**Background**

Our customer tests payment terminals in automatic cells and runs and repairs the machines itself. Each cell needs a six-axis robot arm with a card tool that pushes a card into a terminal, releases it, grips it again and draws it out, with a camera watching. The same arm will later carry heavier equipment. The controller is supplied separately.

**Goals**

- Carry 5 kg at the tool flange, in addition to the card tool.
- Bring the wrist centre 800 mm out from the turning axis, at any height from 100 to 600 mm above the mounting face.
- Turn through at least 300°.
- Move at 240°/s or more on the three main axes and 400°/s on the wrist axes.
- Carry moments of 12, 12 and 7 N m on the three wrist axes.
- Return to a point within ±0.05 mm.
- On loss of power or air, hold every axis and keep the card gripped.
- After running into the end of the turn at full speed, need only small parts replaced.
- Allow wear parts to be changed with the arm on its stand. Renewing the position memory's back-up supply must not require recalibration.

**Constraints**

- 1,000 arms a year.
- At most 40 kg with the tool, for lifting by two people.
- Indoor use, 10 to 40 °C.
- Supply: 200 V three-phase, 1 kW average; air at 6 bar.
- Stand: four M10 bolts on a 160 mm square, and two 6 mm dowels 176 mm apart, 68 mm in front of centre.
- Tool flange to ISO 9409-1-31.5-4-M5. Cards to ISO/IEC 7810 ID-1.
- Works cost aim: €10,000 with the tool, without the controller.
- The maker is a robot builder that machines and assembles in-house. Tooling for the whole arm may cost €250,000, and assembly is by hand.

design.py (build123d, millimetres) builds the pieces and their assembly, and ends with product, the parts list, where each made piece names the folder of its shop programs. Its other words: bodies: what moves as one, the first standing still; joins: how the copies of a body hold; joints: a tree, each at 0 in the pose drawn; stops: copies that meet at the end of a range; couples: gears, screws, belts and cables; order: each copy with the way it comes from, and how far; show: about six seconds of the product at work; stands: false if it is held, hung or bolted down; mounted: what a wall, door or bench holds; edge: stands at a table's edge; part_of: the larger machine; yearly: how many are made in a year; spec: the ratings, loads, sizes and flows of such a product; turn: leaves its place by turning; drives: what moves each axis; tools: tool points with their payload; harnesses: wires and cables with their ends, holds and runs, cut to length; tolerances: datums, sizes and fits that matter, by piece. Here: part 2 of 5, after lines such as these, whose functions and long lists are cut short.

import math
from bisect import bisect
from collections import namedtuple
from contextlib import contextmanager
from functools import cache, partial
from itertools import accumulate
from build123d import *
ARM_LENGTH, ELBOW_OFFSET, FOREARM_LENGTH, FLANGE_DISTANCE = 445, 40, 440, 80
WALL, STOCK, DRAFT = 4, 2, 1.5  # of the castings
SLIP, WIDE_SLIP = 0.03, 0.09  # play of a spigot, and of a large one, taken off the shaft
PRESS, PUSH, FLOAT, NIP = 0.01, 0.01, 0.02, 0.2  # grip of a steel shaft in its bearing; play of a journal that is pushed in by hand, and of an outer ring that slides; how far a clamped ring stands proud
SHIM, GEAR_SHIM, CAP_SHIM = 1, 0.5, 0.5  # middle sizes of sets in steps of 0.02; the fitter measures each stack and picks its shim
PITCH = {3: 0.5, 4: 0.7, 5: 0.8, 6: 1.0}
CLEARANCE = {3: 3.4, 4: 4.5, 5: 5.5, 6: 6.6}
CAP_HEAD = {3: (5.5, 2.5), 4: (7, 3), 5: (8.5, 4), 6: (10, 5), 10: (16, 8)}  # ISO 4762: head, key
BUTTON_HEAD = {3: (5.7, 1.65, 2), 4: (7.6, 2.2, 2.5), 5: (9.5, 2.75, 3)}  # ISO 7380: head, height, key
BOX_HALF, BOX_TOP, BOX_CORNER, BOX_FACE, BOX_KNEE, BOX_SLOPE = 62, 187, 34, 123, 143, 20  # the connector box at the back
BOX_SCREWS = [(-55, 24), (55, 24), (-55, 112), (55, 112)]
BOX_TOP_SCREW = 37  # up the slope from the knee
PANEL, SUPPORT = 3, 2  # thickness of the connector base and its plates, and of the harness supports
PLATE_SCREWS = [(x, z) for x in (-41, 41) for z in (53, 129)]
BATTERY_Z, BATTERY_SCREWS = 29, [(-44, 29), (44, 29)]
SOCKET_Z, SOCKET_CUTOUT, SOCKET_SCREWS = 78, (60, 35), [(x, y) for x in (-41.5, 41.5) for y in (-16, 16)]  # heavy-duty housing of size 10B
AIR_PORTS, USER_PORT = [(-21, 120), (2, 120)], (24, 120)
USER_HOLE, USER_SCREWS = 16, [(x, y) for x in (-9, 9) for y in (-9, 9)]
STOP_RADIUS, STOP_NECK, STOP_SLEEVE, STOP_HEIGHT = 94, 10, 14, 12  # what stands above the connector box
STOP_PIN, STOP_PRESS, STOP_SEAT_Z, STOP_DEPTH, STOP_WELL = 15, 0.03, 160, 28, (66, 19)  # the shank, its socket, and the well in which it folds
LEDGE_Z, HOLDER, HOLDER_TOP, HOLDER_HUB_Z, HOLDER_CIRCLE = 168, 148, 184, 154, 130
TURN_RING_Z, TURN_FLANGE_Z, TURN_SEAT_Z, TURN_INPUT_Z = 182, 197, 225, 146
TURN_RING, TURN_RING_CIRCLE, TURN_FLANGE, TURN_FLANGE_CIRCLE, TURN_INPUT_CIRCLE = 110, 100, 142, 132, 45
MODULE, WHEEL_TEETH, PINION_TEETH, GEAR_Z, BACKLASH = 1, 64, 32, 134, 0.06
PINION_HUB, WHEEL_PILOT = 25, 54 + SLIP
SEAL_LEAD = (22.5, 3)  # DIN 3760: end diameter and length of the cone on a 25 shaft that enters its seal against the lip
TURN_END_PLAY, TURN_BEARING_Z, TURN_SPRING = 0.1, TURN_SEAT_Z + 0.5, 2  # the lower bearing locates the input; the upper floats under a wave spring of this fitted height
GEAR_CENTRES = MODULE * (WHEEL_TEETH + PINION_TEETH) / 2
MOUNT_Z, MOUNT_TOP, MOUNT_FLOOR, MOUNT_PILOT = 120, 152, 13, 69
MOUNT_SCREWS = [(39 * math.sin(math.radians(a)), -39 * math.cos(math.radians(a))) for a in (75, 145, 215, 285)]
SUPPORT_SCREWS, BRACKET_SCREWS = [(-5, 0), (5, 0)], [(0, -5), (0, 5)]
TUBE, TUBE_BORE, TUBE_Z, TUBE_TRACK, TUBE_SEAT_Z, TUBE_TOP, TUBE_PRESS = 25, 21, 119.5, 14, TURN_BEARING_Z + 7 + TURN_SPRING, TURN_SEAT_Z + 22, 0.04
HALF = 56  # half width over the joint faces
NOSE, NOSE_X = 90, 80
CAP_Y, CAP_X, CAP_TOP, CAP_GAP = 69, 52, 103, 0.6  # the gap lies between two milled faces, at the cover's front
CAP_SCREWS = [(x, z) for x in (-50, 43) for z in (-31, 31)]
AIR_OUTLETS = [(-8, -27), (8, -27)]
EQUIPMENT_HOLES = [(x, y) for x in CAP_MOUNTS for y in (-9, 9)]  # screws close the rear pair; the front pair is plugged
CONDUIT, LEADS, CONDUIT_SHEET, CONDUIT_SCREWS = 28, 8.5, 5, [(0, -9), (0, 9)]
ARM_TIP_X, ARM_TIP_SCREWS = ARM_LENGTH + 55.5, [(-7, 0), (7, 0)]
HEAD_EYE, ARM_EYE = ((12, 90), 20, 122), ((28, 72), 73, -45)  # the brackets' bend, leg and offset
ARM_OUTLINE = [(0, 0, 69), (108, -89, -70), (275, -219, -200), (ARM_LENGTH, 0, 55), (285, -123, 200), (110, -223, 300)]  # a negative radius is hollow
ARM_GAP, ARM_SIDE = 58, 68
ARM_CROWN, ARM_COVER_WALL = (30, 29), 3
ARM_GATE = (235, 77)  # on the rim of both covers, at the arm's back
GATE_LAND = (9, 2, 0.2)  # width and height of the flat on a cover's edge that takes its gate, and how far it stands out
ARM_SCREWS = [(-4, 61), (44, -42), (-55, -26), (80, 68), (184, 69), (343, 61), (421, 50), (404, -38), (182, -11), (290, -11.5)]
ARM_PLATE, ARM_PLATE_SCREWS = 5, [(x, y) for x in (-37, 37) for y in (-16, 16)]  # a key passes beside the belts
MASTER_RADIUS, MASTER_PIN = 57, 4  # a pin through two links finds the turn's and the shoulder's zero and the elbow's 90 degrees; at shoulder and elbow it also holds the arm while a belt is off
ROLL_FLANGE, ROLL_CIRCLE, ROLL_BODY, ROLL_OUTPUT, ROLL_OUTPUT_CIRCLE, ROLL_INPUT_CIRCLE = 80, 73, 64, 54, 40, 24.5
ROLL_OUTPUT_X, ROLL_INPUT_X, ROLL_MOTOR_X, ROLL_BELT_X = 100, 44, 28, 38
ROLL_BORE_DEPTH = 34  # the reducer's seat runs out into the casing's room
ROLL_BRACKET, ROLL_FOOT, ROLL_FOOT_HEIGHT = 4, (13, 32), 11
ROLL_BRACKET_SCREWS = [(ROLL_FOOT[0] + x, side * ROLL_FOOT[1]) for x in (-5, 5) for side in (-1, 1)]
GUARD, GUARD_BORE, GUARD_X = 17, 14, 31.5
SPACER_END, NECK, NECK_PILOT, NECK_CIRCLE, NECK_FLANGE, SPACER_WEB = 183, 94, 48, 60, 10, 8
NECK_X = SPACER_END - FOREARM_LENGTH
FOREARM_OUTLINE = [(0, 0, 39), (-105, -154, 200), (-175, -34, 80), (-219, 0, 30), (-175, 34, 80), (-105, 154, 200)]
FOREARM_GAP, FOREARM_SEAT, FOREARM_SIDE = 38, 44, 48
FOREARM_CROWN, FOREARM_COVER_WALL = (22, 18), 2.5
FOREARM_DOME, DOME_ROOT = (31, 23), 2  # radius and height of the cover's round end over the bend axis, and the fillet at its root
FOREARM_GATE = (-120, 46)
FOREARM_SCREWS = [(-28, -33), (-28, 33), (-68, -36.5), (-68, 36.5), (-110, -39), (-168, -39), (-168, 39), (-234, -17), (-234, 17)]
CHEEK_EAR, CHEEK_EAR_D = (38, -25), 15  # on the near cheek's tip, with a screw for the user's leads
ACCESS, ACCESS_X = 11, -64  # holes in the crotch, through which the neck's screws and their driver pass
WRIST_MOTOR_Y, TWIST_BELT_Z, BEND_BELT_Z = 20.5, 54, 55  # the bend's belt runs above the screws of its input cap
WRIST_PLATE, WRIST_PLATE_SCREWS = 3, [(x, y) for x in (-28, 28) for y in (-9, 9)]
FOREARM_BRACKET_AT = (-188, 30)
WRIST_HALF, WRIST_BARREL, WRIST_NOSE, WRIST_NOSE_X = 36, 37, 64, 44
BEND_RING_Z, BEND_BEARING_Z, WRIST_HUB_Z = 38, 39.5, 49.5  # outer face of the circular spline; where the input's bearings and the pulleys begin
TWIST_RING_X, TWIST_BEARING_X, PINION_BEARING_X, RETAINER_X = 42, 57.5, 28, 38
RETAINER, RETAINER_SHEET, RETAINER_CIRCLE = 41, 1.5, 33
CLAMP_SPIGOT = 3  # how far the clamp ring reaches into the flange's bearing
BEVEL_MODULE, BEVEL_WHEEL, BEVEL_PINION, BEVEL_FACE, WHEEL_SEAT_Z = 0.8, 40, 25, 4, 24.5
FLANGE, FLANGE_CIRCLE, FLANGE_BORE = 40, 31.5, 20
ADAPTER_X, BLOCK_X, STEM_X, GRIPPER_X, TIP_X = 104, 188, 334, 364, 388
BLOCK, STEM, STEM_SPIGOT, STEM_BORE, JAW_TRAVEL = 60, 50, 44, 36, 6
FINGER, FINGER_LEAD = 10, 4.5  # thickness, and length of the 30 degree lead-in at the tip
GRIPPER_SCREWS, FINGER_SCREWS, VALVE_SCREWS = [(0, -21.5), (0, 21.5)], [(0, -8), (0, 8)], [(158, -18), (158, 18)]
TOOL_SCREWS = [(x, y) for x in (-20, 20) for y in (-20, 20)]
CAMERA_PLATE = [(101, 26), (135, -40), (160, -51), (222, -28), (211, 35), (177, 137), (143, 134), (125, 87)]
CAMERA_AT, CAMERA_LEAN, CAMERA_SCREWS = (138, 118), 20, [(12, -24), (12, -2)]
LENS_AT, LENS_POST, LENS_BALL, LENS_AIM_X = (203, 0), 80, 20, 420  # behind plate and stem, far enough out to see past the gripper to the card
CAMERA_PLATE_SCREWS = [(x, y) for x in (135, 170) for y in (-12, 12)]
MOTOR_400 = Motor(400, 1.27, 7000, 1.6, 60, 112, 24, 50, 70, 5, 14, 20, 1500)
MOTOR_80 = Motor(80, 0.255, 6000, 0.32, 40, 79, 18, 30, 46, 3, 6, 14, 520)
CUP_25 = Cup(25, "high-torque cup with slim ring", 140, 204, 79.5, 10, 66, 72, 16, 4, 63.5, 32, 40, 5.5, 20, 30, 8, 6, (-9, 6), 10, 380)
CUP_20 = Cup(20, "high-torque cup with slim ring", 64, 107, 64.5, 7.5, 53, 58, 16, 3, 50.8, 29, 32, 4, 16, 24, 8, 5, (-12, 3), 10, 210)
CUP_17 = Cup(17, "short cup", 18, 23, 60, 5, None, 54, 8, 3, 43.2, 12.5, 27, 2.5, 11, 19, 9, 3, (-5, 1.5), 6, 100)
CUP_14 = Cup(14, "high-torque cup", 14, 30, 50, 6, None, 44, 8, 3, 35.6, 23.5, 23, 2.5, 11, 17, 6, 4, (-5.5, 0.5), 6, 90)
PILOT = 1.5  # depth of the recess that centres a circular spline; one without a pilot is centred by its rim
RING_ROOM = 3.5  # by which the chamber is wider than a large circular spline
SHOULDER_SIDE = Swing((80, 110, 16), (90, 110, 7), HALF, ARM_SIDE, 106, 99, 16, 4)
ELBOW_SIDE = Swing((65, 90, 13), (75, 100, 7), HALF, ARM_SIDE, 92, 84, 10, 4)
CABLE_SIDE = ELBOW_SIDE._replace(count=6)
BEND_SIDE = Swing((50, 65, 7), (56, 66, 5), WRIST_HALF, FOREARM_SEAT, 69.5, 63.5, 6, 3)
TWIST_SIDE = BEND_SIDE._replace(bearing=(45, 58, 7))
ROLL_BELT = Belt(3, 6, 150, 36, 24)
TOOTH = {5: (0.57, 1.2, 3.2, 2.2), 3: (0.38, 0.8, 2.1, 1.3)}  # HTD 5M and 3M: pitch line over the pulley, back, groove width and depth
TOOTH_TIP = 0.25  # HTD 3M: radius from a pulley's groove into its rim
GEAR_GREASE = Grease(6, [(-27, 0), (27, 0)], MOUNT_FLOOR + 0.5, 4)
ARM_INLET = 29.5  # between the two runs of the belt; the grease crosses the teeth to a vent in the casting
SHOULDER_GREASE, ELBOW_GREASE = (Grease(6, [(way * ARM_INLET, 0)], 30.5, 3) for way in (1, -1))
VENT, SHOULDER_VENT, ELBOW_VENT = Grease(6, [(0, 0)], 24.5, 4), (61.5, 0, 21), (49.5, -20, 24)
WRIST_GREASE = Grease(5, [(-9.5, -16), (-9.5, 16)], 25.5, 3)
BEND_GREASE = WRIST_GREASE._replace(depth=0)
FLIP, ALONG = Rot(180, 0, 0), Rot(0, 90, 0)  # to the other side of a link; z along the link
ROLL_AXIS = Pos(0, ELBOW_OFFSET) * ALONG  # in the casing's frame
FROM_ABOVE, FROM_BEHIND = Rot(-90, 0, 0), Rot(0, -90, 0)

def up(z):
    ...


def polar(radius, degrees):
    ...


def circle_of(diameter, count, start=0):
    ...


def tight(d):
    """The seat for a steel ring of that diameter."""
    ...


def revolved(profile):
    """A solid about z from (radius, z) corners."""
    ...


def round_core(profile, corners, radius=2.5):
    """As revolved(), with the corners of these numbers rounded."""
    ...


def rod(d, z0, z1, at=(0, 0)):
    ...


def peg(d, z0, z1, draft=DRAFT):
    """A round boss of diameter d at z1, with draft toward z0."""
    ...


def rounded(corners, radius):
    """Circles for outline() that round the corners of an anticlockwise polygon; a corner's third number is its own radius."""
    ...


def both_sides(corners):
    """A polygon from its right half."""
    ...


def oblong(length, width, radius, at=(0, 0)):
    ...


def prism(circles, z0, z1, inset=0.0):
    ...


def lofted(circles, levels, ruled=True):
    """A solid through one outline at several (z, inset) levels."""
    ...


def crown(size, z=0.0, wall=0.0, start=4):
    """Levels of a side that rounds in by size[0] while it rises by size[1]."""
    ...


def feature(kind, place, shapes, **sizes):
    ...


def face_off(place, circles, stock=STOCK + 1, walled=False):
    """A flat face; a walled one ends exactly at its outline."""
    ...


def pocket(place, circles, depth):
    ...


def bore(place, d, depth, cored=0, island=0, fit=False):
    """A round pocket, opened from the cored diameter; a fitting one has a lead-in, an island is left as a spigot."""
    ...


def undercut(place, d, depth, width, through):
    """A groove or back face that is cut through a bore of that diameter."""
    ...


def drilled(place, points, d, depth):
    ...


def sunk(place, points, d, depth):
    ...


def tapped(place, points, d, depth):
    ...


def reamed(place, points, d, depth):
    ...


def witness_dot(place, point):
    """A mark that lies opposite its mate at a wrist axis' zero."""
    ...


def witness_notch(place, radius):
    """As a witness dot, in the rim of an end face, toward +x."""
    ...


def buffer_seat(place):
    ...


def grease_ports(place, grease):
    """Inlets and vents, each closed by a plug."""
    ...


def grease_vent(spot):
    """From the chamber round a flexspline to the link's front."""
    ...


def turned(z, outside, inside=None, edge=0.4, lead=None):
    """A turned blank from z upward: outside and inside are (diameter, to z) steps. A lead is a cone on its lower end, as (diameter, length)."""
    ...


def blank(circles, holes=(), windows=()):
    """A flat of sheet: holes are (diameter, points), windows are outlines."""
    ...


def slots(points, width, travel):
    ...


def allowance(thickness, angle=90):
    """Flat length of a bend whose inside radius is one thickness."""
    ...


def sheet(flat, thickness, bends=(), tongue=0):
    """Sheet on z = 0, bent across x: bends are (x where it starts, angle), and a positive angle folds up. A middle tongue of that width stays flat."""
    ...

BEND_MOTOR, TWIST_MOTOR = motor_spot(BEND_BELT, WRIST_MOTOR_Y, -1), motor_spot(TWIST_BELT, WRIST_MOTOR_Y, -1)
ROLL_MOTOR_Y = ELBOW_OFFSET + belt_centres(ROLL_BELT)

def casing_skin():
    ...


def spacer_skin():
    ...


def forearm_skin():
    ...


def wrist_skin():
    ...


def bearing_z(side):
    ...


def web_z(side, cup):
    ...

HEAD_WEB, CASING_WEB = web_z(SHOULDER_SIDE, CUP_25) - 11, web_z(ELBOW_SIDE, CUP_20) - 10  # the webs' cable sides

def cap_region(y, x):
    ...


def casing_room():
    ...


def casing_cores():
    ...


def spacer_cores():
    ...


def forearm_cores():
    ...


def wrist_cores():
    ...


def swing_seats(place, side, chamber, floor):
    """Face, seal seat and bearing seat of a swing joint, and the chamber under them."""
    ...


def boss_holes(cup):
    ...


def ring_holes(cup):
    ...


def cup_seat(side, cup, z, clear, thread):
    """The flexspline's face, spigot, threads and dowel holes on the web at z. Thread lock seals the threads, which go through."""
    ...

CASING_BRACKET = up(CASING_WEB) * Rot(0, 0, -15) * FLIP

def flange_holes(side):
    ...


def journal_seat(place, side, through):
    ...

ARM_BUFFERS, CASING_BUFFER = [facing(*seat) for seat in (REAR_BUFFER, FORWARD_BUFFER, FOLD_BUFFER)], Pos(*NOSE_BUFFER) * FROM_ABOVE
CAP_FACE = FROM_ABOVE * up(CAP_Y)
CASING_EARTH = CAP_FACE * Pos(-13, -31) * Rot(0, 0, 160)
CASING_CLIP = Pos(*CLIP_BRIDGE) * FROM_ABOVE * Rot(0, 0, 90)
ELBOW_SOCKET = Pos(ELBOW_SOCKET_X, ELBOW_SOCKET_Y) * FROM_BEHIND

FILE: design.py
def make_elbow_casing():
    nose = ROLL_AXIS * up(NOSE_X)
    with BuildPart() as casing:
        add(casing_skin())
        add(casing_cores(), mode=Mode.SUBTRACT)
        cup_seat(ELBOW_SIDE, CUP_20, web_z(ELBOW_SIDE, CUP_20), RING_ROOM, 14)
        bore(up(bearing_z(ELBOW_SIDE)), 82, 1, cored=68)
        swing_seats(FLIP, CABLE_SIDE, 82, -CASING_WEB)
        tapped(CASING_BRACKET, BRACKET_SCREWS, 3, 7)
        reamed(FLIP * up(HALF), [(-MASTER_RADIUS, 0)], MASTER_PIN, 10)
        face_off(nose, oblong(116, 96, 5), 4)
        bore(nose, ROLL_BODY, ROLL_BORE_DEPTH, cored=58, fit=True)
        tapped(nose, circle_of(ROLL_CIRCLE, 12, 15), 3, 10)
        witness_notch(nose * Rot(0, 0, -90), NOSE / 2)
        grease_vent(ELBOW_VENT)
        buffer_seat(CASING_BUFFER)
        face_off(CAP_FACE, oblong(150, 140, 9, (CAP_X - 75, 0)), 24, walled=True)
        tapped(CAP_FACE, CAP_SCREWS, 4, 10.5)
        tapped(CASING_EARTH, [(0, 0)], 4, 10.5)
        tapped(CAP_FACE, ROLL_BRACKET_SCREWS, 3, 10)
        face_off(CASING_CLIP, oblong(30, 28, 4.5, (-7, -1)), walled=True)
        tapped(CASING_CLIP, [(0, 0)], 5, 10)
        face_off(ELBOW_SOCKET, oblong(37, 37, 18), walled=True)
        drilled(ELBOW_SOCKET, [(0, 0)], USER_HOLE, 14)
        tapped(ELBOW_SOCKET, USER_SCREWS, 3, 9)
        sunk(ELBOW_SOCKET * up(3), AIR_OUTLETS, 11, 3.5)
        tapped(ELBOW_SOCKET * up(-0.5), AIR_OUTLETS, 5, 8.5)
    return casing.part


def cap_skin():
    return casing_skin() & FROM_ABOVE * lofted(oblong(200, 200, 5, (CAP_X + STOCK - 100.3, 0)), [(CAP_Y - STOCK, 0), (CAP_TOP + 5, 0.8)])


def cap_core():
    return (casing_room() & cap_region(CAP_Y - STOCK, CAP_X - 4.8)).cut(*(FROM_ABOVE * Pos(*at) * peg(13, 100, CAP_Y - 5) for at in CAP_SCREWS))


def make_casing_cover():
    top = FROM_ABOVE * up(CAP_TOP)
    with BuildPart() as cover:
        add(cap_skin())
        add(cap_core(), mode=Mode.SUBTRACT)
        face_off(CAP_FACE * FLIP, oblong(150, 120, 5, (-10, 0)))
        face_off(top, oblong(100, 40, 5, (5, 0)))
        sunk(top, CAP_SCREWS, 8, CAP_TOP - CAP_Y - 8)
        drilled(CAP_FACE * up(8), CAP_SCREWS, CLEARANCE[4], 9)
        tapped(top, EQUIPMENT_HOLES, 4, 12)
        face_off(ALONG * up(CAP_X - CAP_GAP), oblong(100, 36, 5, (0, CAP_Y + 12)))
    return cover.part


def make_spacer():
    back, front = lambda z: FLIP * up(-z), up(SPACER_END)
    with BuildPart() as spacer:
        add(spacer_skin())
        add(spacer_cores(), mode=Mode.SUBTRACT)
        face_off(back(NOSE_X + 1), oblong(96, 96, 47))
        bore(back(NOSE_X + 1), ROLL_FLANGE + 2, ROLL_OUTPUT_X - NOSE_X - 3)
        bore(back(ROLL_OUTPUT_X - 2), ROLL_OUTPUT, 2, fit=True)
        witness_notch(back(NOSE_X + 1) * Rot(0, 0, 90), NOSE / 2)
        drilled(back(ROLL_OUTPUT_X), circle_of(ROLL_OUTPUT_CIRCLE, 12, 15), CLEARANCE[3], SPACER_WEB + 3)
        face_off(front, oblong(100, 100, 49))
        bore(front, NECK_PILOT, 14, cored=42, fit=True)
        bore(up(ROLL_OUTPUT_X + SPACER_WEB + STOCK), 47, STOCK)
        bore(back(ROLL_OUTPUT_X), GUARD, SPACER_WEB + STOCK + 1, fit=True)
        tapped(front, circle_of(NECK_CIRCLE, 4, 45), 6, 15)
        reamed(front, [(0, 36)], 4, 6)
    return spacer.part


NECK_FACE = Pos(NECK_X, 0) * FROM_BEHIND
FOREARM_BRACKET = FLIP * Pos(*FOREARM_BRACKET_AT, FOREARM_SIDE) * Rot(0, 0, -90)
FOREARM_EARTH = FLIP * Pos(-219, 0, FOREARM_SIDE)
ACCESS_FACE = ALONG * up(ACCESS_X)


def make_forearm():
    step = FOREARM_SIDE - FOREARM_SEAT
    with BuildPart() as forearm:
        add(forearm_skin())
        add(forearm_cores(), mode=Mode.SUBTRACT)
        for turn, side, motor in ((up(0), BEND_SIDE, BEND_MOTOR), (FLIP, TWIST_SIDE, TWIST_MOTOR)):
            face, seat = turn * up(FOREARM_SIDE), turn * up(FOREARM_SEAT)
            face_off(face, oblong(304, 100, 20, (-104, 0)))
            bore(face, side.flange + 1, step)
            journal_seat(seat, side, FOREARM_SEAT - FOREARM_GAP)
            pocket(face, oblong(72, 41.5, 4.5, motor), step)
            pocket(seat, oblong(44, 41, 4.5, motor), 6)
            tapped(seat * Pos(*motor), WRIST_PLATE_SCREWS, 3, 8)
            tapped(face, FOREARM_SCREWS, 4, 11.5)
        tapped(up(FOREARM_SIDE), [CHEEK_EAR], 5, 12)
        tapped(FOREARM_BRACKET, BRACKET_SCREWS, 3, 10)
        tapped(FOREARM_EARTH, [(0, 0)], 4, 10.5)
        sunk(ACCESS_FACE * up(14), circle_of(NECK_CIRCLE, 4, 45), ACCESS + 4, 14)
        drilled(ACCESS_FACE, circle_of(NECK_CIRCLE, 4, 45), ACCESS, WALL + 1)
        witness_dot(ALONG * up(FOREARM_OUTLINE[0][2] + 0.2), (1 - FOREARM_SEAT, 0))
        face_off(NECK_FACE * up(3), oblong(100, 100, 49), 4)
        bore(NECK_FACE * up(3), 100, 3, island=NECK_PILOT - SLIP)
        bore(NECK_FACE * up(3), 43, NECK_FLANGE + 5.5, cored=39)
        undercut(NECK_FACE, 72, NECK_FLANGE, 4, 43)
        drilled(NECK_FACE, circle_of(NECK_CIRCLE, 4, 45), CLEARANCE[6], NECK_FLANGE + 2)
        reamed(NECK_FACE, [(0, 36)], 4, 5)
    return forearm.part


def make_wrist_body():
    nose = lambda x: ALONG * up(x)
    with BuildPart() as wrist:
        add(wrist_skin())
        add(wrist_cores(), mode=Mode.SUBTRACT)
        cup_seat(BEND_SIDE, CUP_14, BEND_RING_Z - CUP_14.length, 1, 13.5)
        witness_dot(up(WRIST_NOSE / 2), (WRIST_BARREL + 3, 0))
        bore(up(bearing_z(BEND_SIDE)), 60, 1, cored=51)
        swing_seats(FLIP, TWIST_SIDE, 53, bearing_z(TWIST_SIDE) - 1)
        face_off(nose(WRIST_NOSE_X), oblong(70, 70, 34), 4)
        bore(nose(WRIST_NOSE_X), CUP_17.ring + SLIP, WRIST_NOSE_X - TWIST_RING_X, fit=True)
        bore(nose(TWIST_RING_X), RETAINER + 1, TWIST_RING_X - RETAINER_X + NIP)
        bore(nose(RETAINER_X - NIP), tight(26), RETAINER_X - NIP - PINION_BEARING_X, fit=True)
        bore(nose(PINION_BEARING_X), 23, 16)
        tapped(nose(RETAINER_X - NIP), circle_of(RETAINER_CIRCLE, 4, 45), 3, 5.5)
        tapped(nose(TWIST_RING_X), ring_holes(CUP_17), 3, 7)
    return wrist.part


# ======== Moulded covers ========

Cover = namedtuple("Cover", "outline crown wall screws screw gate dome", defaults=[None])  # the gate's y points out from the rim
ARM_COVER = Cover(ARM_OUTLINE, ARM_CROWN, ARM_COVER_WALL, ARM_SCREWS, 5, Pos(*ARM_GATE))
CABLE_COVER = Cover([(x, -y, r) for x, y, r in ARM_OUTLINE[::-1]], ARM_CROWN, ARM_COVER_WALL, [(x, -y) for x, y in ARM_SCREWS], 5, Pos(ARM_GATE[0], -ARM_GATE[1]) * Rot(0, 0, 180))
FOREARM_COVER = Cover(FOREARM_OUTLINE, FOREARM_CROWN, FOREARM_COVER_WALL, FOREARM_SCREWS, 4, Pos(*FOREARM_GATE), FOREARM_DOME)


def domed(shape, dome, wall):
    """A cover's body, or with a wall its room, blended into the round end."""
    r, height = dome
    end = round_core([(0, 4), (r - wall, 4), (r - wall - 3, height - wall), (0, height - wall)], (2,), 10 - wall).rotate(Axis.Z, 180)
    both = shape.fuse(end)
    return both.fillet(DOME_ROOT + wall, new_edges(shape, end, combined=both))


def cover_bodies(cover):
    """The outer body with the gate's land, the room inside less the screw bosses, and the screws' wells."""
    well, hole, top = BUTTON_HEAD[cover.screw][0] / 2 + 0.4, cover.screw / 2 + 0.4, cover.crown[1] + 2
    room = lofted(cover.outline, crown(cover.crown, wall=cover.wall, start=2), ruled=False)
    bosses = [Pos(*at) * peg(2 * well + 3.6, top, -2, 1) for at in cover.screws]
    wells = [Pos(*at) * revolved([(0, 0), (hole, 0), (hole + 0.1, cover.wall), (well, cover.wall), (well + top / 60, top), (0, top)]) for at in cover.screws]
    body = lofted(cover.outline, crown(cover.crown), ruled=False)
    width, height, proud = GATE_LAND
    land = cover.gate * lofted(oblong(width, 2, 0.8, (0, proud - 1)), [(0, 0), (height, 0.03)])
    if cover.dome:
        body, room = domed(body, cover.dome, 0), domed(room, cover.dome, cover.wall)
    return body.fuse(land), room.cut(*bosses), wells


def moulded_cover(cover):
    body, room, wells = cover_bodies(cover)
    with BuildPart() as shell:
        add(body)
        add(room, mode=Mode.SUBTRACT)
        add(wells, mode=Mode.SUBTRACT)
    return shell.part


def make_belt_cover():
    return moulded_cover(ARM_COVER)


def make_cable_cover():
    return moulded_cover(CABLE_COVER)


def make_forearm_cover():
    return moulded_cover(FOREARM_COVER)


# ======== Turned and milled pieces ========

def make_bearing_holder():
    """Its spigot centres the motor mount, and so sets the gears' centre distance."""
    with BuildPart() as holder:
        turned(MOUNT_TOP - 3, [(MOUNT_PILOT - SLIP, HOLDER_HUB_Z), (88, LEDGE_Z), (HOLDER - WIDE_SLIP, HOLDER_TOP)], [(62, TURN_RING_Z - 12), (67, TURN_RING_Z - 9 - TURN_END_PLAY), (72 + FLOAT, TURN_RING_Z), (TURN_RING, HOLDER_TOP)])
        sunk(up(HOLDER_TOP), circle_of(HOLDER_CIRCLE, 8, 22.5), 11, 6.5)
        drilled(up(HOLDER_TOP - 6.5), circle_of(HOLDER_CIRCLE, 8, 22.5), CLEARANCE[6], 10)
        drilled(up(TURN_RING_Z), circle_of(TURN_RING_CIRCLE, 16), CLEARANCE[5], 14.5)
        tapped(up(HOLDER_HUB_Z) * FLIP, [(x, -y) for x, y in MOUNT_SCREWS], 4, 12.5)
    return holder.part


MOUNT_OUTLINE = [(0, 0, 44), (-24, -30, 20), (-25, -71, 8), (25, -71, 8), (24, -30, 20)]
MOUNT_FACE = up(MOUNT_Z) * FLIP


def make_motor_mount():
    motor, deep = MOUNT_FACE * Pos(0, GEAR_CENTRES), MOUNT_TOP - MOUNT_Z - MOUNT_FLOOR
    with BuildPart() as mount:
        add(prism(MOUNT_OUTLINE, MOUNT_Z, MOUNT_TOP))
        bore(motor, MOTOR_400.pilot, 3.5, fit=True)
        bore(motor * up(-3.5), 35, 8, fit=True)
        bore(motor * up(-11.5), TUBE + 2, MOUNT_FLOOR - 11)
        bore(MOUNT_FACE, 35, 7, fit=True)
        bore(MOUNT_FACE * up(-7), TUBE + 2, MOUNT_FLOOR - 6.5)
        tapped(motor, circle_of(MOTOR_400.circle, 4, 45), 5, 8.5)
        grease_ports(MOUNT_FACE, GEAR_GREASE)
        drilled(MOUNT_FACE, [(x, -y) for x, y in MOUNT_SCREWS], CLEARANCE[4], MOUNT_TOP - MOUNT_Z + 0.5)
        bore(up(MOUNT_TOP), MOUNT_PILOT, deep, fit=True)
        bore(Pos(0, -GEAR_CENTRES, MOUNT_TOP), 48, deep)
    return mount.part


def tooth_flank(module, teeth, backlash):
    """Root, pitch and tip of an involute flank of 20 degrees, as (radius, half the tooth's angle)."""
    pitch, angle = module * teeth / 2, math.radians(20)
    base = pitch * math.cos(angle)
    roll = lambda r: math.tan(a := math.acos(min(base / r, 1))) - a
    return [(r, (math.pi * module / 2 - backlash) / (2 * pitch) + roll(pitch) - roll(r)) for r in (pitch - 1.25 * module, pitch, pitch + module)]


def gear_gaps(teeth, z0, z1):
    """The ring of metal that hobbing takes out."""
    flank, edges = tooth_flank(MODULE, teeth, BACKLASH), []
    at = lambda k, way: [Vector(*polar(r, 360 * k / teeth + way * math.degrees(a)), z0) for r, a in flank]
    for k in range(teeth):
        beyond = Vector(*polar(flank[2][0] + 0.5, 360 * k / teeth), z0)
        edges += [Edge.make_three_point_arc(*at(k, -1)), Edge.make_line(at(k, -1)[2], beyond), Edge.make_line(beyond, at(k, 1)[2]),
                  Edge.make_three_point_arc(*at(k, 1)[::-1]), Edge.make_line(at(k, 1)[0], at(k + 1, -1)[0])]
    return Solid.extrude(Face(Wire.make_circle(flank[2][0] + 2, Plane.XY.offset(z0)), [Wire(edges)]), (0, 0, z1 - z0))


def make_turn_wheel():
    top = TURN_INPUT_Z + 2
    with BuildPart() as wheel:
        turned(GEAR_Z, [(MODULE * (WHEEL_TEETH + 2), top)], [(30, TURN_INPUT_Z), (WHEEL_PILOT, top)])
        sunk(up(GEAR_Z) * FLIP, circle_of(TURN_INPUT_CIRCLE, 6), 8, 4)
        drilled(up(GEAR_Z + 4) * FLIP, circle_of(TURN_INPUT_CIRCLE, 6), CLEARANCE[4], 8.5)
        add(gear_gaps(WHEEL_TEETH, GEAR_Z - 1, top + 1), mode=Mode.SUBTRACT)
    return wheel.part


def make_turn_pinion():
    """It goes onto the mounted motor from the gear case; the cone on its hub opens the seal's lip."""
    seat, shaft = MOUNT_Z + MOTOR_400.shaft_length + 0.5, MOTOR_400.shaft
    with BuildPart() as pinion:
        turned(MOUNT_Z + 4.5, [(PINION_HUB, GEAR_Z), (MODULE * (PINION_TEETH + 2), TURN_INPUT_Z)], [(shaft, seat), (22, TURN_INPUT_Z)], lead=SEAL_LEAD)
        with Locations((0, 0, GEAR_Z)):
            Box(shaft / 2 + 2.3, 5, 40, align=(Align.MIN, Align.CENTER, Align.CENTER), mode=Mode.SUBTRACT)  # DIN 6885
        add(gear_gaps(PINION_TEETH, GEAR_Z - 1, TURN_INPUT_Z + 1), mode=Mode.SUBTRACT)
    return pinion.part


def tube(outside, inside, z0, z1):
    with BuildPart() as piece:
        with BuildSketch(Plane.XY.offset(z0)):
            Circle(outside / 2)
            Circle(inside / 2, mode=Mode.SUBTRACT)
        extrude(amount=z1 - z0)
    return piece.part


def make_cable_tube():
    """Pressed into the head up to its collar; a chamfer leads the gear case's seal onto the ground track."""
    with BuildPart() as piece:
        turned(TUBE_Z, [(TUBE, TUBE_Z + TUBE_TRACK), (TUBE + 1, TUBE_SEAT_Z - 3), (TUBE + 6, TUBE_SEAT_Z), (TUBE + TUBE_PRESS, TUBE_TOP)], [(TUBE_BORE, TUBE_TOP)], 0.8)
    return piece.part


GUARD_END = ROLL_OUTPUT_X + SPACER_WEB + 2


def make_guard_tube():
    """Pressed into the spacer up to its collar."""
    with BuildPart() as piece:
        turned(GUARD_X, [(GUARD - 0.2, ROLL_OUTPUT_X), (GUARD + TUBE_PRESS, GUARD_END - 2), (GUARD + 4, GUARD_END)], [(GUARD_BORE, GUARD_END)])
    return piece.part


def make_stop_pin():
    """Normalised and tough. It bears the drive's peak; a crash at speed folds the shank, and it is then knocked out and changed. The hole takes the mastering pin."""
    neck = BOX_TOP - STOP_SEAT_Z
    with BuildPart() as pin:
        turned(-STOP_DEPTH, [(STOP_PIN + STOP_PRESS, 0), (STOP_PIN + 2, 1.5), (STOP_PIN, neck), (STOP_NECK, neck + STOP_HEIGHT)])
        reamed(up(neck + STOP_HEIGHT), [(0, 0)], MASTER_PIN, 4)
    return pin.part


def journal(side, inside, cup=None, grease=None, flange=4):
    """A housing that reaches through the fork's cheek and carries the joint's bearing and seal. On the side without a reducer, the shim is the bearing's shoulder."""
    z, top, bore_d, seal_z = bearing_z(side), side.seat + flange, side.bearing[0], side.face - side.seal[2]
    seat = [(bore_d - PUSH, z + side.bearing[2]), (bore_d + 4, seal_z)] if cup else [(bore_d - PUSH, seal_z)]
    with BuildPart() as housing:
        turned(z, [*seat, (side.seal[0], side.face + 1.5), (side.seal[0] + 1 - WIDE_SLIP, side.seat), (side.flange, top)], [(cup.pilot, z + PILOT), *inside] if cup and cup.pilot else inside)
        drilled(up(top), flange_holes(side), CLEARANCE[side.screw], flange + 0.5)
        tapped(up(top), circle_of(side.circle, 2, 360 / side.count), side.screw, flange + 1.5)  # two screws in these jack the housing out
        if grease:
            grease_ports(up(top), grease)
        if grease in (SHOULDER_GREASE, ELBOW_GREASE):
            tapped(up(top), KEEPERS, 3, 6.5)
            tapped(up(z) * FLIP, ring_holes(cup), cup.screw, 3 * cup.screw + 1)
        if grease is ELBOW_GREASE:
            pocket(up(z) * FLIP, oblong(10, 3.6, 1.7, (3.4 - ARM_INLET, 0)), INPUT_ROOM_Z - z)  # leads the grease inward, between two screws
        if grease is WRIST_GREASE:
            undercut(up(top), CIRCLIP_GROOVE, top - CIRCLIP_Z - 1.3, 1.3, 30)  # DIN 472
        if cup is CUP_14:
            tapped(up(BEND_RING_Z - cup.width), ring_holes(cup), cup.screw, 10)
    return housing.part


INPUT_BEARINGS, SMALL_BEARINGS = (46, 64), (26, 33)  # where the input shafts' bearings begin
INPUT_ROOM_Z = 42  # roof of the room over the wave generator
KEEPERS, BEND_KEEPERS = [(-16, 0), (16, 0)], [(0, -12.7), (0, 12.7)]  # screws whose washers hold the outer ring against the wave generator's thrust
CIRCLIP_Z, CIRCLIP_GROOVE, SEAL_TRACK = SMALL_BEARINGS[1] + 7, 31.4, 20


def make_shoulder_housing():
    return journal(SHOULDER_SIDE, [(64.5, INPUT_ROOM_Z), (21, INPUT_BEARINGS[0]), (tight(26), ARM_SIDE + 4)], CUP_25, SHOULDER_GREASE)


def make_elbow_housing():
    return journal(ELBOW_SIDE, [(52, INPUT_ROOM_Z), (21, INPUT_BEARINGS[0]), (tight(26), ARM_SIDE + 4)], CUP_20, ELBOW_GREASE)


def make_cable_housing():
    return journal(CABLE_SIDE, [(56, 54), (66, ARM_SIDE + 4)])

def make_bend_housing():
    """The circular spline sits inside it, and is meshed with the flexspline in plain view."""
    return journal(BEND_SIDE, [(37, BEND_RING_Z - CUP_14.width), (CUP_14.ring + SLIP, FOREARM_SEAT + 3)], CUP_14, flange=3)


def make_bend_input_cap():
    """It carries the shaft with the wave generator, which goes in last."""
    with BuildPart() as cap:
        turned(BEND_BEARING_Z - 1, [(31, BEND_RING_Z + 3.5), (CUP_14.ring, FOREARM_SEAT + 3), (BEND_SIDE.flange, WRIST_HUB_Z)], [(16.5, BEND_BEARING_Z), (tight(19), WRIST_HUB_Z)], 0.3)
        drilled(up(WRIST_HUB_Z), flange_holes(BEND_SIDE), CLEARANCE[3], 3)
        grease_ports(up(WRIST_HUB_Z), BEND_GREASE)
        tapped(up(WRIST_HUB_Z), BEND_KEEPERS, 3, 6.5)
    return cap.part


def make_twist_housing():
    return journal(TWIST_SIDE, [(26, SMALL_BEARINGS[0]), (tight(30), FOREARM_SEAT + 4)], grease=WRIST_GREASE)


KEY_SEATS = [Pos(5, 0, z) * ALONG for z in (30.5, 80)]


def make_input_shaft():
    with BuildPart() as shaft:
        turned(23.5, [(10, 38), (14, INPUT_BEARINGS[0]), (10, 88)])
        tapped(up(88), [(0, 0)], 4, 8)
        tapped(up(23.5) * FLIP, [(0, 0)], 4, 8)
        for seat in KEY_SEATS:
            pocket(seat, slots([(0, 0)], 3, 7)[0], 1.8)  # DIN 6885 A 3 x 3 x 10
    return shaft.part


def make_collar():
    with BuildPart() as collar:
        turned(INPUT_BEARINGS[0] + 8, [(14, INPUT_BEARINGS[1])], [(10.2, INPUT_BEARINGS[1])], 0.2)
    return collar.part


def wrist_shaft(z, steps):
    """A shaft with a flat and a thread at each 6 mm end."""
    top = steps[-1][1]
    with BuildPart() as shaft:
        turned(z, steps, edge=0.3)
        tapped(up(top), [(0, 0)], 3, 6)
        tapped(up(z) * FLIP, [(0, 0)], 3, 6)
        for low, high in ((z - 2, steps[0][1]), (steps[-2][1], top + 2)):
            pocket(Pos(3, 0, (low + high) / 2) * ALONG, oblong(high - low, 12, 2.6), 0.5)
    return shaft.part


def make_wrist_shaft():
    return wrist_shaft(18.3, [(6, WHEEL_SEAT_Z), (20, SMALL_BEARINGS[0]), (17, 39.7), (6, TWIST_BELT_Z + 4)])


def make_bend_shaft():
    return wrist_shaft(BEND_RING_Z + CUP_14.hub[0] + 0.3, [(6, BEND_RING_Z + CUP_14.hub[1]), (12.5, BEND_BEARING_Z), (10, WRIST_HUB_Z - 0.3), (6, BEND_BELT_Z + 4)])


def make_seal_collar():
    """The hardened track of the cross shaft's seal."""
    with BuildPart() as collar:
        turned(CIRCLIP_Z, [(SEAL_TRACK, WRIST_HUB_Z)], edge=0.6)
        reamed(up(WRIST_HUB_Z), [(0, 0)], 6 + SLIP, WRIST_HUB_Z - CIRCLIP_Z + 1)
    return collar.part


def make_pinion_shaft():
    return wrist_shaft(18.3, [(6, PINION_BEARING_X + 0.3), (17, RETAINER_X), (20, 40.5), (6, 46.7)])


def grooves(teeth, pitch, z0, z1):
    drop, _, width, depth = TOOTH[pitch]
    root = teeth * pitch / math.tau - drop - depth
    return [Rot(0, 0, 360 * k / teeth) * prism([(root + width / 2, 0, width / 2), (root + width, 0, width / 2)], z0, z1) for k in range(teeth)]


ROLL_PULLEY_X = ROLL_BELT_X - ROLL_BELT.width / 2


def make_roll_pulley():
    """Its flange guides the belt in front, and that of the motor's pulley behind. The teeth's rounded tips bear in the roots of the belt's teeth."""
    top, z, d = ROLL_INPUT_X + 2, ROLL_PULLEY_X, round(ROLL_BELT.driven * 3 / math.pi - 2 * TOOTH[3][0], 2)
    face, (width, depth) = ROLL_BELT.width + 1, TOOTH[3][2:]
    centres = d / 2 - depth + width / 2
    with BuildPart() as pulley:
        turned(z, [(d, z + face), (36.5, top)], [(19, ROLL_INPUT_X), (30 + SLIP, top)], 0.3)
        drilled(up(z) * FLIP, circle_of(ROLL_INPUT_CIRCLE, 4), CLEARANCE[3], ROLL_INPUT_X - z + 0.5)
        with BuildSketch(mode=Mode.PRIVATE) as toothed:
            Circle(d / 2)
            with PolarLocations(centres, ROLL_BELT.driven):
                Circle(width / 2, mode=Mode.SUBTRACT)
            fillet(toothed.vertices(), TOOTH_TIP)
        gaps = rod(d + 1, -face, 0) - Solid.extrude(toothed.face(), (0, 0, -face))
        feature("teeth", up(z) * FLIP, [gaps], teeth=ROLL_BELT.driven, pitch=3, depth=face, rim=d / 2, centres=centres)
    return pulley.part


ROLL_SOLE = CAP_Y + SHIM - ROLL_MOTOR_Y  # the underside of the bracket's feet, from the motor's axis
ROLL_BRACKET_OUTLINE = rounded(both_sides([(37, -20), (37, ROLL_SOLE + ROLL_FOOT_HEIGHT), (24, ROLL_SOLE + ROLL_FOOT_HEIGHT, 10.5), (18.5, 20, 4)]), 2)


def make_roll_motor_bracket():
    """A plate for the motor's flange, and two solid feet that reach back beside the motor, along z, to shims on the casing's shelves."""
    foot = ROLL_MOTOR_X - ROLL_FOOT[0]
    reach, below = foot + 11, Pos(0, ROLL_SOLE) * Rot(90, 0, 0)
    with BuildPart() as bracket:
        add(prism(ROLL_BRACKET_OUTLINE, -ROLL_BRACKET, reach))
        pocket(up(reach), oblong(MOTOR_80.square + 2, 62, 10.5), reach)
        bore(up(0), MOTOR_80.pilot, ROLL_BRACKET + 1, fit=True)
        drilled(up(0), circle_of(MOTOR_80.circle, 4, 45), CLEARANCE[3], ROLL_BRACKET + 0.5)
        for side in (-1, 1):
            face_off(below, oblong(24, 50, 8.5, (side * 32.5, foot - ROLL_BRACKET)), ROLL_SOLE + 20.5, walled=True)
        drilled(below, [(z, ROLL_MOTOR_X - x) for x, z in ROLL_BRACKET_SCREWS], CLEARANCE[3], ROLL_FOOT_HEIGHT + 0.5)
    return bracket.part


# ======== Flange and card tool; their insides are ========

def make_flange_housing():
    """It seats on the circular spline, clear of the wrist's nose."""
    top = TWIST_BEARING_X + 6 - CAP_SHIM
    with BuildPart() as housing:
        turned(WRIST_NOSE_X + NIP, [(WRIST_NOSE, top)], [(CUP_17.ring + SLIP, TWIST_RING_X + CUP_17.width), (46, TWIST_BEARING_X - 3), (38, TWIST_BEARING_X), (tight(41), top)])
        drilled(up(top), ring_holes(CUP_17), CLEARANCE[3], top - TWIST_RING_X - CUP_17.width + 0.5)
    return housing.part


def make_bearing_cap():
    """It nips the bearing's outer ring, and then seats on its shim."""
    z = TWIST_BEARING_X + 6
    with BuildPart() as cap:
        turned(z, [(WRIST_NOSE, z + 10)], [(41 + SLIP, z + 2), (37, z + 3.5), (42, z + 6), (46, z + 10)])
        sunk(up(z + 10), ring_holes(CUP_17), 6, 6.5)
        drilled(up(z + 3.5), ring_holes(CUP_17), CLEARANCE[3], 4)
        witness_dot(up(z + 10), (0, CUP_17.circle / 2))
    return cap.part


def make_clamp_ring():
    """Its spigot centres it in the inner ring, and keeps the cup's seat flat under the screws."""
    z, top = TWIST_RING_X + CUP_17.length, TWIST_BEARING_X + CLAMP_SPIGOT
    with BuildPart() as ring:
        turned(z - 2, [(CUP_17.bore - SLIP, z), (29, TWIST_BEARING_X), (25 - SLIP, top)], edge=0.3)
        drilled(up(top), boss_holes(CUP_17), CLEARANCE[3], top - z + 0.5)
    return ring.part


def make_flange():
    """Its journal ends short of the clamp ring's spigot, so the two squeeze the inner ring."""
    z = TWIST_BEARING_X + CLAMP_SPIGOT + NIP
    face, back = up(FLANGE_DISTANCE), up(z) * FLIP
    with BuildPart() as flange:
        turned(z, [(25, TWIST_BEARING_X + 8), (29, TWIST_BEARING_X + 10), (FLANGE, FLANGE_DISTANCE)])
        bore(face, FLANGE_BORE, 6, fit=True)
        tapped(face, circle_of(FLANGE_CIRCLE, 4, 45), 5, 9)
        reamed(face, [(0, FLANGE_CIRCLE / 2)], 5, 6)
        witness_notch(face * Rot(0, 0, 90), FLANGE / 2 + 0.8)
        tapped(back, boss_holes(CUP_17), 3, 8.5)
    return flange.part


def make_tool_adapter():
    top = up(ADAPTER_X + 3)
    with BuildPart() as adapter:
        turned(FLANGE_DISTANCE - 4, [(FLANGE_BORE - SLIP, FLANGE_DISTANCE), (46, ADAPTER_X - 6), (66, ADAPTER_X), (STEM_SPIGOT - SLIP, ADAPTER_X + 3)])
        sunk(top, circle_of(FLANGE_CIRCLE, 4, 45), 9.5, 14)
        drilled(top * up(-14), circle_of(FLANGE_CIRCLE, 4, 45), CLEARANCE[5], 13.5)
        drilled(up(ADAPTER_X), TOOL_SCREWS, CLEARANCE[4], 6.5)
        reamed(up(FLANGE_DISTANCE) * FLIP, [(0, -FLANGE_CIRCLE / 2)], 5, 5)
    return adapter.part


BLOCK_OUTLINE, FINGER_OUTLINE = oblong(BLOCK, BLOCK, 10), oblong(FINGER, 56, 2)
HOSE_HOLE, HOSE_HOLE_D = Pos(0, -BLOCK / 2, 156) * Rot(90, 0, 0), 12
BLOCK_MOUNT = Pos(0, BLOCK / 2, 135) * FROM_ABOVE * Rot(0, 0, -60)  # the leads leave toward the wrist, and wind up behind the camera plate
BLOCK_SIDES = [Rot(0, 0, turn) * Pos(BLOCK / 2, 0) * ALONG * Rot(0, 0, 180) for turn in (0, 180)]  # the camera's, the valve's


def make_tool_block():
    back, half = up(ADAPTER_X) * FLIP, (BLOCK_X - ADAPTER_X) / 2
    with BuildPart() as block:
        add(prism(BLOCK_OUTLINE, ADAPTER_X, BLOCK_X))
        bore(back, STEM_SPIGOT, half + 1, fit=True)
        tapped(back, TOOL_SCREWS, 4, 11.5)
        bore(up(BLOCK_X), STEM_SPIGOT, half, fit=True)
        tapped(BLOCK_SIDES[0], CAMERA_PLATE_SCREWS, 4, 6.5)
        tapped(BLOCK_SIDES[1], VALVE_SCREWS, 4, 9)
        drilled(HOSE_HOLE, [(0, 0)], HOSE_HOLE_D, 10)
        tapped(BLOCK_MOUNT, [(0, 0)], 4, 9.5)
        for side in BLOCK_SIDES:
            sunk(side, [(BLOCK_X - 9, 0)], 8.5, 3)
            drilled(side * up(-3), [(BLOCK_X - 9, 0)], CLEARANCE[4], 6)
    return block.part


def make_tool_stem():
    with BuildPart() as stem:
        turned(BLOCK_X - 18, [(STEM_SPIGOT - SLIP, BLOCK_X), (STEM, STEM_X)], [(STEM_BORE, STEM_X)])
        tapped(up(STEM_X), GRIPPER_SCREWS, 3, 10)
        for side in BLOCK_SIDES:
            tapped(side * up((STEM_SPIGOT - BLOCK) / 2), [(BLOCK_X - 9, 0)], 4, 6)
    return stem.part


def make_lens_post():
    with BuildPart() as post:
        turned(0, [(16, LENS_POST)])
        tapped(up(LENS_POST), [(0, 0)], 5, 11)
        tapped(FLIP, [(0, 0)], 5, 11)
    return post.part


def make_finger():
    length = TIP_X - GRIPPER_X
    with BuildPart() as finger:
        add(prism(FINGER_OUTLINE, 0, length))
        sunk(up(length), FINGER_SCREWS, 6, length - 10)
        drilled(up(10), FINGER_SCREWS, CLEARANCE[3], 10.5)
        wedge = Face(Wire.make_polygon([(0, -30, -FINGER_LEAD), (0, -30, 0), (-FINGER_LEAD * math.tan(math.radians(30)), -30, 0)]))
        feature("bevel", Pos(FINGER / 2, 0, length), [Solid.extrude(wedge, (0, 60, 0))], depth=FINGER_LEAD, length=60)
    return finger.part


# ======== Sheet pieces ========

def sheet_piece(flat, thickness, bends=(), taps=(), tongue=0):
    """taps are (thread, points) in the part that stays flat."""
    with BuildPart() as piece:
        sheet(flat, thickness, bends, tongue)
        for d, points in taps:
            tapped(up(thickness), points, d, thickness + 2 * PITCH[d])
    return piece.part


ROOF_START = BOX_KNEE - PANEL * math.tan(math.radians(BOX_SLOPE / 2))
ROOF_ZERO = 2 * ROOF_START + allowance(PANEL, BOX_SLOPE) - BOX_KNEE  # where the knee falls on the flat, seen from the slope


def make_connector_base():
    """Its x runs up the base."""
    swap = lambda points: [(z, x) for x, z in points]
    top = ROOF_ZERO + 45
    shape = rounded([(12, 1 - BOX_HALF, 6), (top, 3 - BOX_HALF), (top, BOX_HALF - 3), (12, BOX_HALF - 1, 6)], BOX_CORNER)
    flat = blank(shape, [(CLEARANCE[4], swap(BOX_SCREWS)), (5, [(ROOF_ZERO + BOX_TOP_SCREW, 0)])], [oblong(73, 72, 3, (94.5, 0)), oblong(22, 78, 2, (BATTERY_Z, 0))])
    return sheet_piece(flat, PANEL, [(ROOF_START, -BOX_SLOPE)], [(3, swap(PLATE_SCREWS + BATTERY_SCREWS))])


def make_connector_plate():
    flat = blank(oblong(96, 90, 4, (0, 91)), [(USER_HOLE + 0.4, [USER_PORT]), (CLEARANCE[3], PLATE_SCREWS)], [oblong(*SOCKET_CUTOUT, 2, (0, SOCKET_Z))])
    return sheet_piece(flat, PANEL, taps=[(3, [(USER_PORT[0] + x, USER_PORT[1] + y) for x, y in USER_SCREWS]), (4, [(x, SOCKET_Z + y) for x, y in SOCKET_SCREWS]), (5, AIR_PORTS)])


BOARD, BOARD_X, BOARD_HOLES, HOLDER_X = (36, 20), 19.5, [(-14, 0), (14, 0)], -2.5
PACK_X, PACK_Z = -23, 2  # the holder presses the pack a third into its foam pad


def make_battery_plate():
    flat = blank(oblong(98, 28, 3), [(CLEARANCE[3], [(x, 0) for x, _ in BATTERY_SCREWS]), (4.2, [(BOARD_X + x, y) for x, y in BOARD_HOLES])])
    return sheet_piece(flat, PANEL, taps=[(3, [(HOLDER_X, y) for _, y in BRACKET_SCREWS])])


def make_battery_holder():
    second = 5 + allowance(1) + 12 + PACK_Z
    return sheet_piece(blank(oblong(46, 18, 2, (19.5, 0)), [(CLEARANCE[3], BRACKET_SCREWS)]), 1, [(5, 90), (second, -90)])


def make_battery_board():
    with BuildPart() as board:
        with BuildSketch():
            Rectangle(*BOARD)
            with Locations(BOARD_HOLES):
                Circle(1.6, mode=Mode.SUBTRACT)
        extrude(amount=1.6)
    return board.part


def make_gear_cover():
    return sheet_piece(blank(MOUNT_OUTLINE, [(MOUNT_PILOT + 0.4, [(0, 0)]), (CLEARANCE[4], MOUNT_SCREWS)]), HOLDER_HUB_Z - MOUNT_TOP)


def flat_ring(outside, inside, holes=()):
    return Face(Wire.make_circle(outside / 2), [Wire.make_circle(inside / 2), *(Wire.make_circle(CLEARANCE[3] / 2, Plane((*p, 0))) for p in holes)])


def make_bearing_retainer():  # screwed down on the outer rings of the pinion shaft's bearings
    return sheet_piece(flat_ring(RETAINER, 23, circle_of(RETAINER_CIRCLE, 4, 45)), RETAINER_SHEET)


def make_arm_shim():  # preloads the two bearings of the shoulder or the elbow against each other
    return sheet_piece(flat_ring(CABLE_SIDE.bearing[0] + 8, CABLE_SIDE.bearing[0] + 0.3), SHIM)


def make_wrist_shim():  # the same for the bend
    return sheet_piece(flat_ring(TWIST_SIDE.bearing[0] + 6, TWIST_SIDE.bearing[0] + 0.3), SHIM)


def make_gear_shim():  # sets a bevel gear's mounting distance
    return sheet_piece(flat_ring(19.5, 6.3), GEAR_SHIM)


def make_cap_shim():  # picked 0.02 to 0.04 thinner than the gap under the bearing cap, and drawn as fitted
    return sheet_piece(flat_ring(WRIST_NOSE - 1, 41.3, ring_holes(CUP_17)), CAP_SHIM)


def make_motor_shim():  # slid under a foot of the roll motor's bracket, round its loosened screws, to tension the belt
    gaps = [corner for x in (5, -5) for corner in ((x + 2, 6), (x + 2, -2, 1.8), (x - 2, -2, 1.8), (x - 2, 6))]
    return sheet_piece(blank(rounded([(-11, -6), (11, -6), (11, 6), *gaps, (-11, 6)], 1)), SHIM)


def make_arm_motor_plate():
    shape = rounded([(43.5, -22), (43.5, 22), (32, 31), (-32, 31), (-43.5, 22), (-43.5, -22), (-32, -31), (32, -31)], 3)
    flat = blank(shape, [(MOTOR_400.pilot + 0.2, [(0, 0)])], slots(ARM_PLATE_SCREWS, CLEARANCE[4], 2))
    return sheet_piece(flat, ARM_PLATE, taps=[(5, circle_of(MOTOR_400.circle, 4, 45))])


def make_wrist_motor_plate():
    holes = [(MOTOR_80.pilot + 0.2, [(0, 0)]), (CLEARANCE[3], circle_of(MOTOR_80.circle, 4, 45))]
    return sheet_piece(blank(oblong(67, 40.5, 5), holes, slots(WRIST_PLATE_SCREWS, CLEARANCE[3], 2.5)), WRIST_PLATE)


SUPPORT_TIE, BRACKET_TIE = 54, 38  # where the ties sit


def make_harness_support():
    return sheet_piece(blank(oblong(72, 14, 3, (26, 0)), [(CLEARANCE[3], SUPPORT_SCREWS)], slots([(SUPPORT_TIE, 0)], 3, 4)), SUPPORT)


def make_harness_bracket():
    return sheet_piece(blank(oblong(64, 18, 3, (26, 0)), [(CLEARANCE[3], BRACKET_SCREWS)], slots([(BRACKET_TIE + 12, 0)], 3, 4)), SUPPORT, [(12, 90)])


def gland_eye(bend, leg, aside):
    """Where a conduit bracket's eye lies on the flat, and its outer face once bent."""
    start, angle = bend
    place = Pos(start, aside, 2 * CONDUIT_SHEET) * Rot(0, -angle, 0) * Pos(leg, 0, -2 * CONDUIT_SHEET) * FLIP
    return (start + allowance(CONDUIT_SHEET, angle) + leg, aside), place


def make_head_bracket():
    x, y = gland_eye(*HEAD_EYE)[0]
    shape = rounded([(-8, -18, 3), (x + 18, -18), (x + 18, y + 18), (x - 18, y + 18), (x - 18, 18, 1.5), (-8, 18, 3)], 17)
    return sheet_piece(blank(shape, [(CLEARANCE[4], CONDUIT_SCREWS), (25.3, [(x, y)])]), CONDUIT_SHEET, HEAD_EYE[:1])


def make_arm_bracket():
    x, y = gland_eye(*ARM_EYE)[0]
    shape = [(-12, 3, 3), (-12, -19, 3), (62, -32, -10), (x, y, 18), (64, -14, 20)]
    return sheet_piece(blank(shape, [(CLEARANCE[4], ARM_TIP_SCREWS), (25.3, [(x, y)])]), CONDUIT_SHEET, ARM_EYE[:1])


CAMERA = Pos(*CAMERA_AT) * Rot(0, 0, CAMERA_LEAN)


def make_camera_plate():
    camera = [tuple((CAMERA * Pos(*p)).position)[:2] for p in CAMERA_SCREWS]
    return sheet_piece(blank(rounded(CAMERA_PLATE, 4), [(CLEARANCE[4], CAMERA_PLATE_SCREWS), (CLEARANCE[4], camera), (CLEARANCE[5], [LENS_AT])]), 3)


# ======== Bought pieces ========

def revolved_piece(profile):
    with BuildPart() as piece:
        add(revolved(profile))
    return piece.part


def socket_screw(profile, key, depth):
    with BuildPart() as screw:
        add(revolved(profile))
        with BuildSketch(Plane.XY.offset(profile[-1][1])):
            RegularPolygon(key / 2, 6, major_radius=False)
        extrude(amount=-depth, mode=Mode.SUBTRACT)
    return screw.part


def make_cap_screw(d, length):
    head, key = CAP_HEAD[d]
    return socket_screw([(0, -length), (d / 2, -length), (d / 2, 0), (head / 2, 0), (head / 2, d), (0, d)], key, 0.55 * d)


def make_button_screw(d, length, washer=0):
    (head, height, key), z = BUTTON_HEAD[d], 1 if washer else 0
    seat = [(washer / 2, 0), (washer / 2, z), (head / 2, z)] if washer else [(head / 2, 0)]
    return socket_screw([(0, -length), (d / 2, -length), (d / 2, 0), *seat, (0.46 * head, z + 0.4 * height), (0.65 * key, z + height), (0, z + height)], key, 0.6 * height)


def make_plug(d):
    return socket_screw([(0, -d), (0.4 * d, -d), (d / 2, -0.9 * d), (d / 2, 0), (0, 0)], d / 2, 0.4 * d)


def make_pin(d, length):
    return revolved_piece([(0, 0), (d / 2, 0), (d / 2, length), (0, length)])


def make_hard_dowel(d, length):
    """ISO 8734, m6, with a lead of 15 degrees at each end."""
    r = (d + PRESS) / 2
    end = r - 0.5 * math.tan(math.radians(15))
    return revolved_piece([(0, 0), (end, 0), (r, 0.5), (r, length - 0.5), (end, length), (0, length)])


PARALLEL_KEY_B = 3  # width
PARALLEL_KEY_H = 3  # height
PARALLEL_KEY_L = 10  # length over the round ends
PARALLEL_KEY_CHAMFER = 0.2  # chamfer of the long edges


def make_parallel_key():
    with BuildPart() as key:
        with BuildSketch():
            SlotOverall(PARALLEL_KEY_L, PARALLEL_KEY_B)
        extrude(amount=PARALLEL_KEY_H)
        chamfer(key.faces().sort_by(Axis.Z)[0].edges() + key.faces().sort_by(Axis.Z)[-1].edges(), PARALLEL_KEY_CHAMFER)
    return key.part


def make_circlip():
    """DIN 472 30 x 1.2, as it sits in its groove."""
    outer, lugs = CIRCLIP_GROOVE / 2, [(-4.8, -12.3), (4.8, -12.3)]
    with BuildPart() as ring:
        with BuildSketch():
            Circle(outer)
            with Locations((0, -0.6)):
                Circle(outer - 2.4, mode=Mode.SUBTRACT)
            with Locations(lugs):
                Circle(2.3)
                Circle(1, mode=Mode.SUBTRACT)
            Rectangle(5.5, 2 * outer, align=(Align.CENTER, Align.MAX), mode=Mode.SUBTRACT)
        extrude(amount=1.2)
    return ring.part


def raceway(size, gap=0.0):
    """The inner ring's outside, with the groove by which the rolling elements locate it both ways."""
    d, outside, width = size
    r, groove = d / 2 + 0.16 * (outside - d) + gap, 0.07 * (outside - d)
    return r, [(r, width / 2 - groove), (r - groove, width / 2), (r, width / 2 + groove)]


def make_inner_ring(size):
    (d, _, width), (race, groove) = size, raceway(size)
    return revolved_piece([(d / 2, 0), (race, 0), *groove, (race, width), (d / 2, width)])


def make_outer_ring(size):
    """With the rolling elements and their seals."""
    (d, outside, width), (race, groove) = size, raceway(size, 0.02)
    lip = (outside - 0.3 * (outside - d)) / 2
    return revolved_piece([(race, 0.4), (lip, 0.4), (lip, 0), (outside / 2, 0), (outside / 2, width), (lip, width), (lip, width - 0.4), (race, width - 0.4), *groove[::-1]])


def make_seal(size):
    r, h, w = size[0] / 2, (size[1] - size[0]) / 2, size[2]
    return revolved_piece([(r + a * h, b * w) for a, b in ((1, 0), (1, 1), (0.25, 1), (0, 0.3), (0.3, 0.1), (0.4, 0.7), (0.7, 0.7), (0.7, 0))])


def make_v_ring():
    r = TURN_FLANGE / 2
    return revolved_piece([(0.98 * r, 2.5), (r, 2.5), (r + 5.5, -0.4), (r + 6.4, 0.6), (r + 2, 3.5), (r + 5, 4), (r + 4, 8), (0.98 * r, 8)])


def socket_spots(motor):
    """Mouths of the power and the encoder socket, which face +x."""
    return [(motor.square / 5, y * motor.square / 5, motor.cap / 2 - motor.length) for y in (-1, 1)]
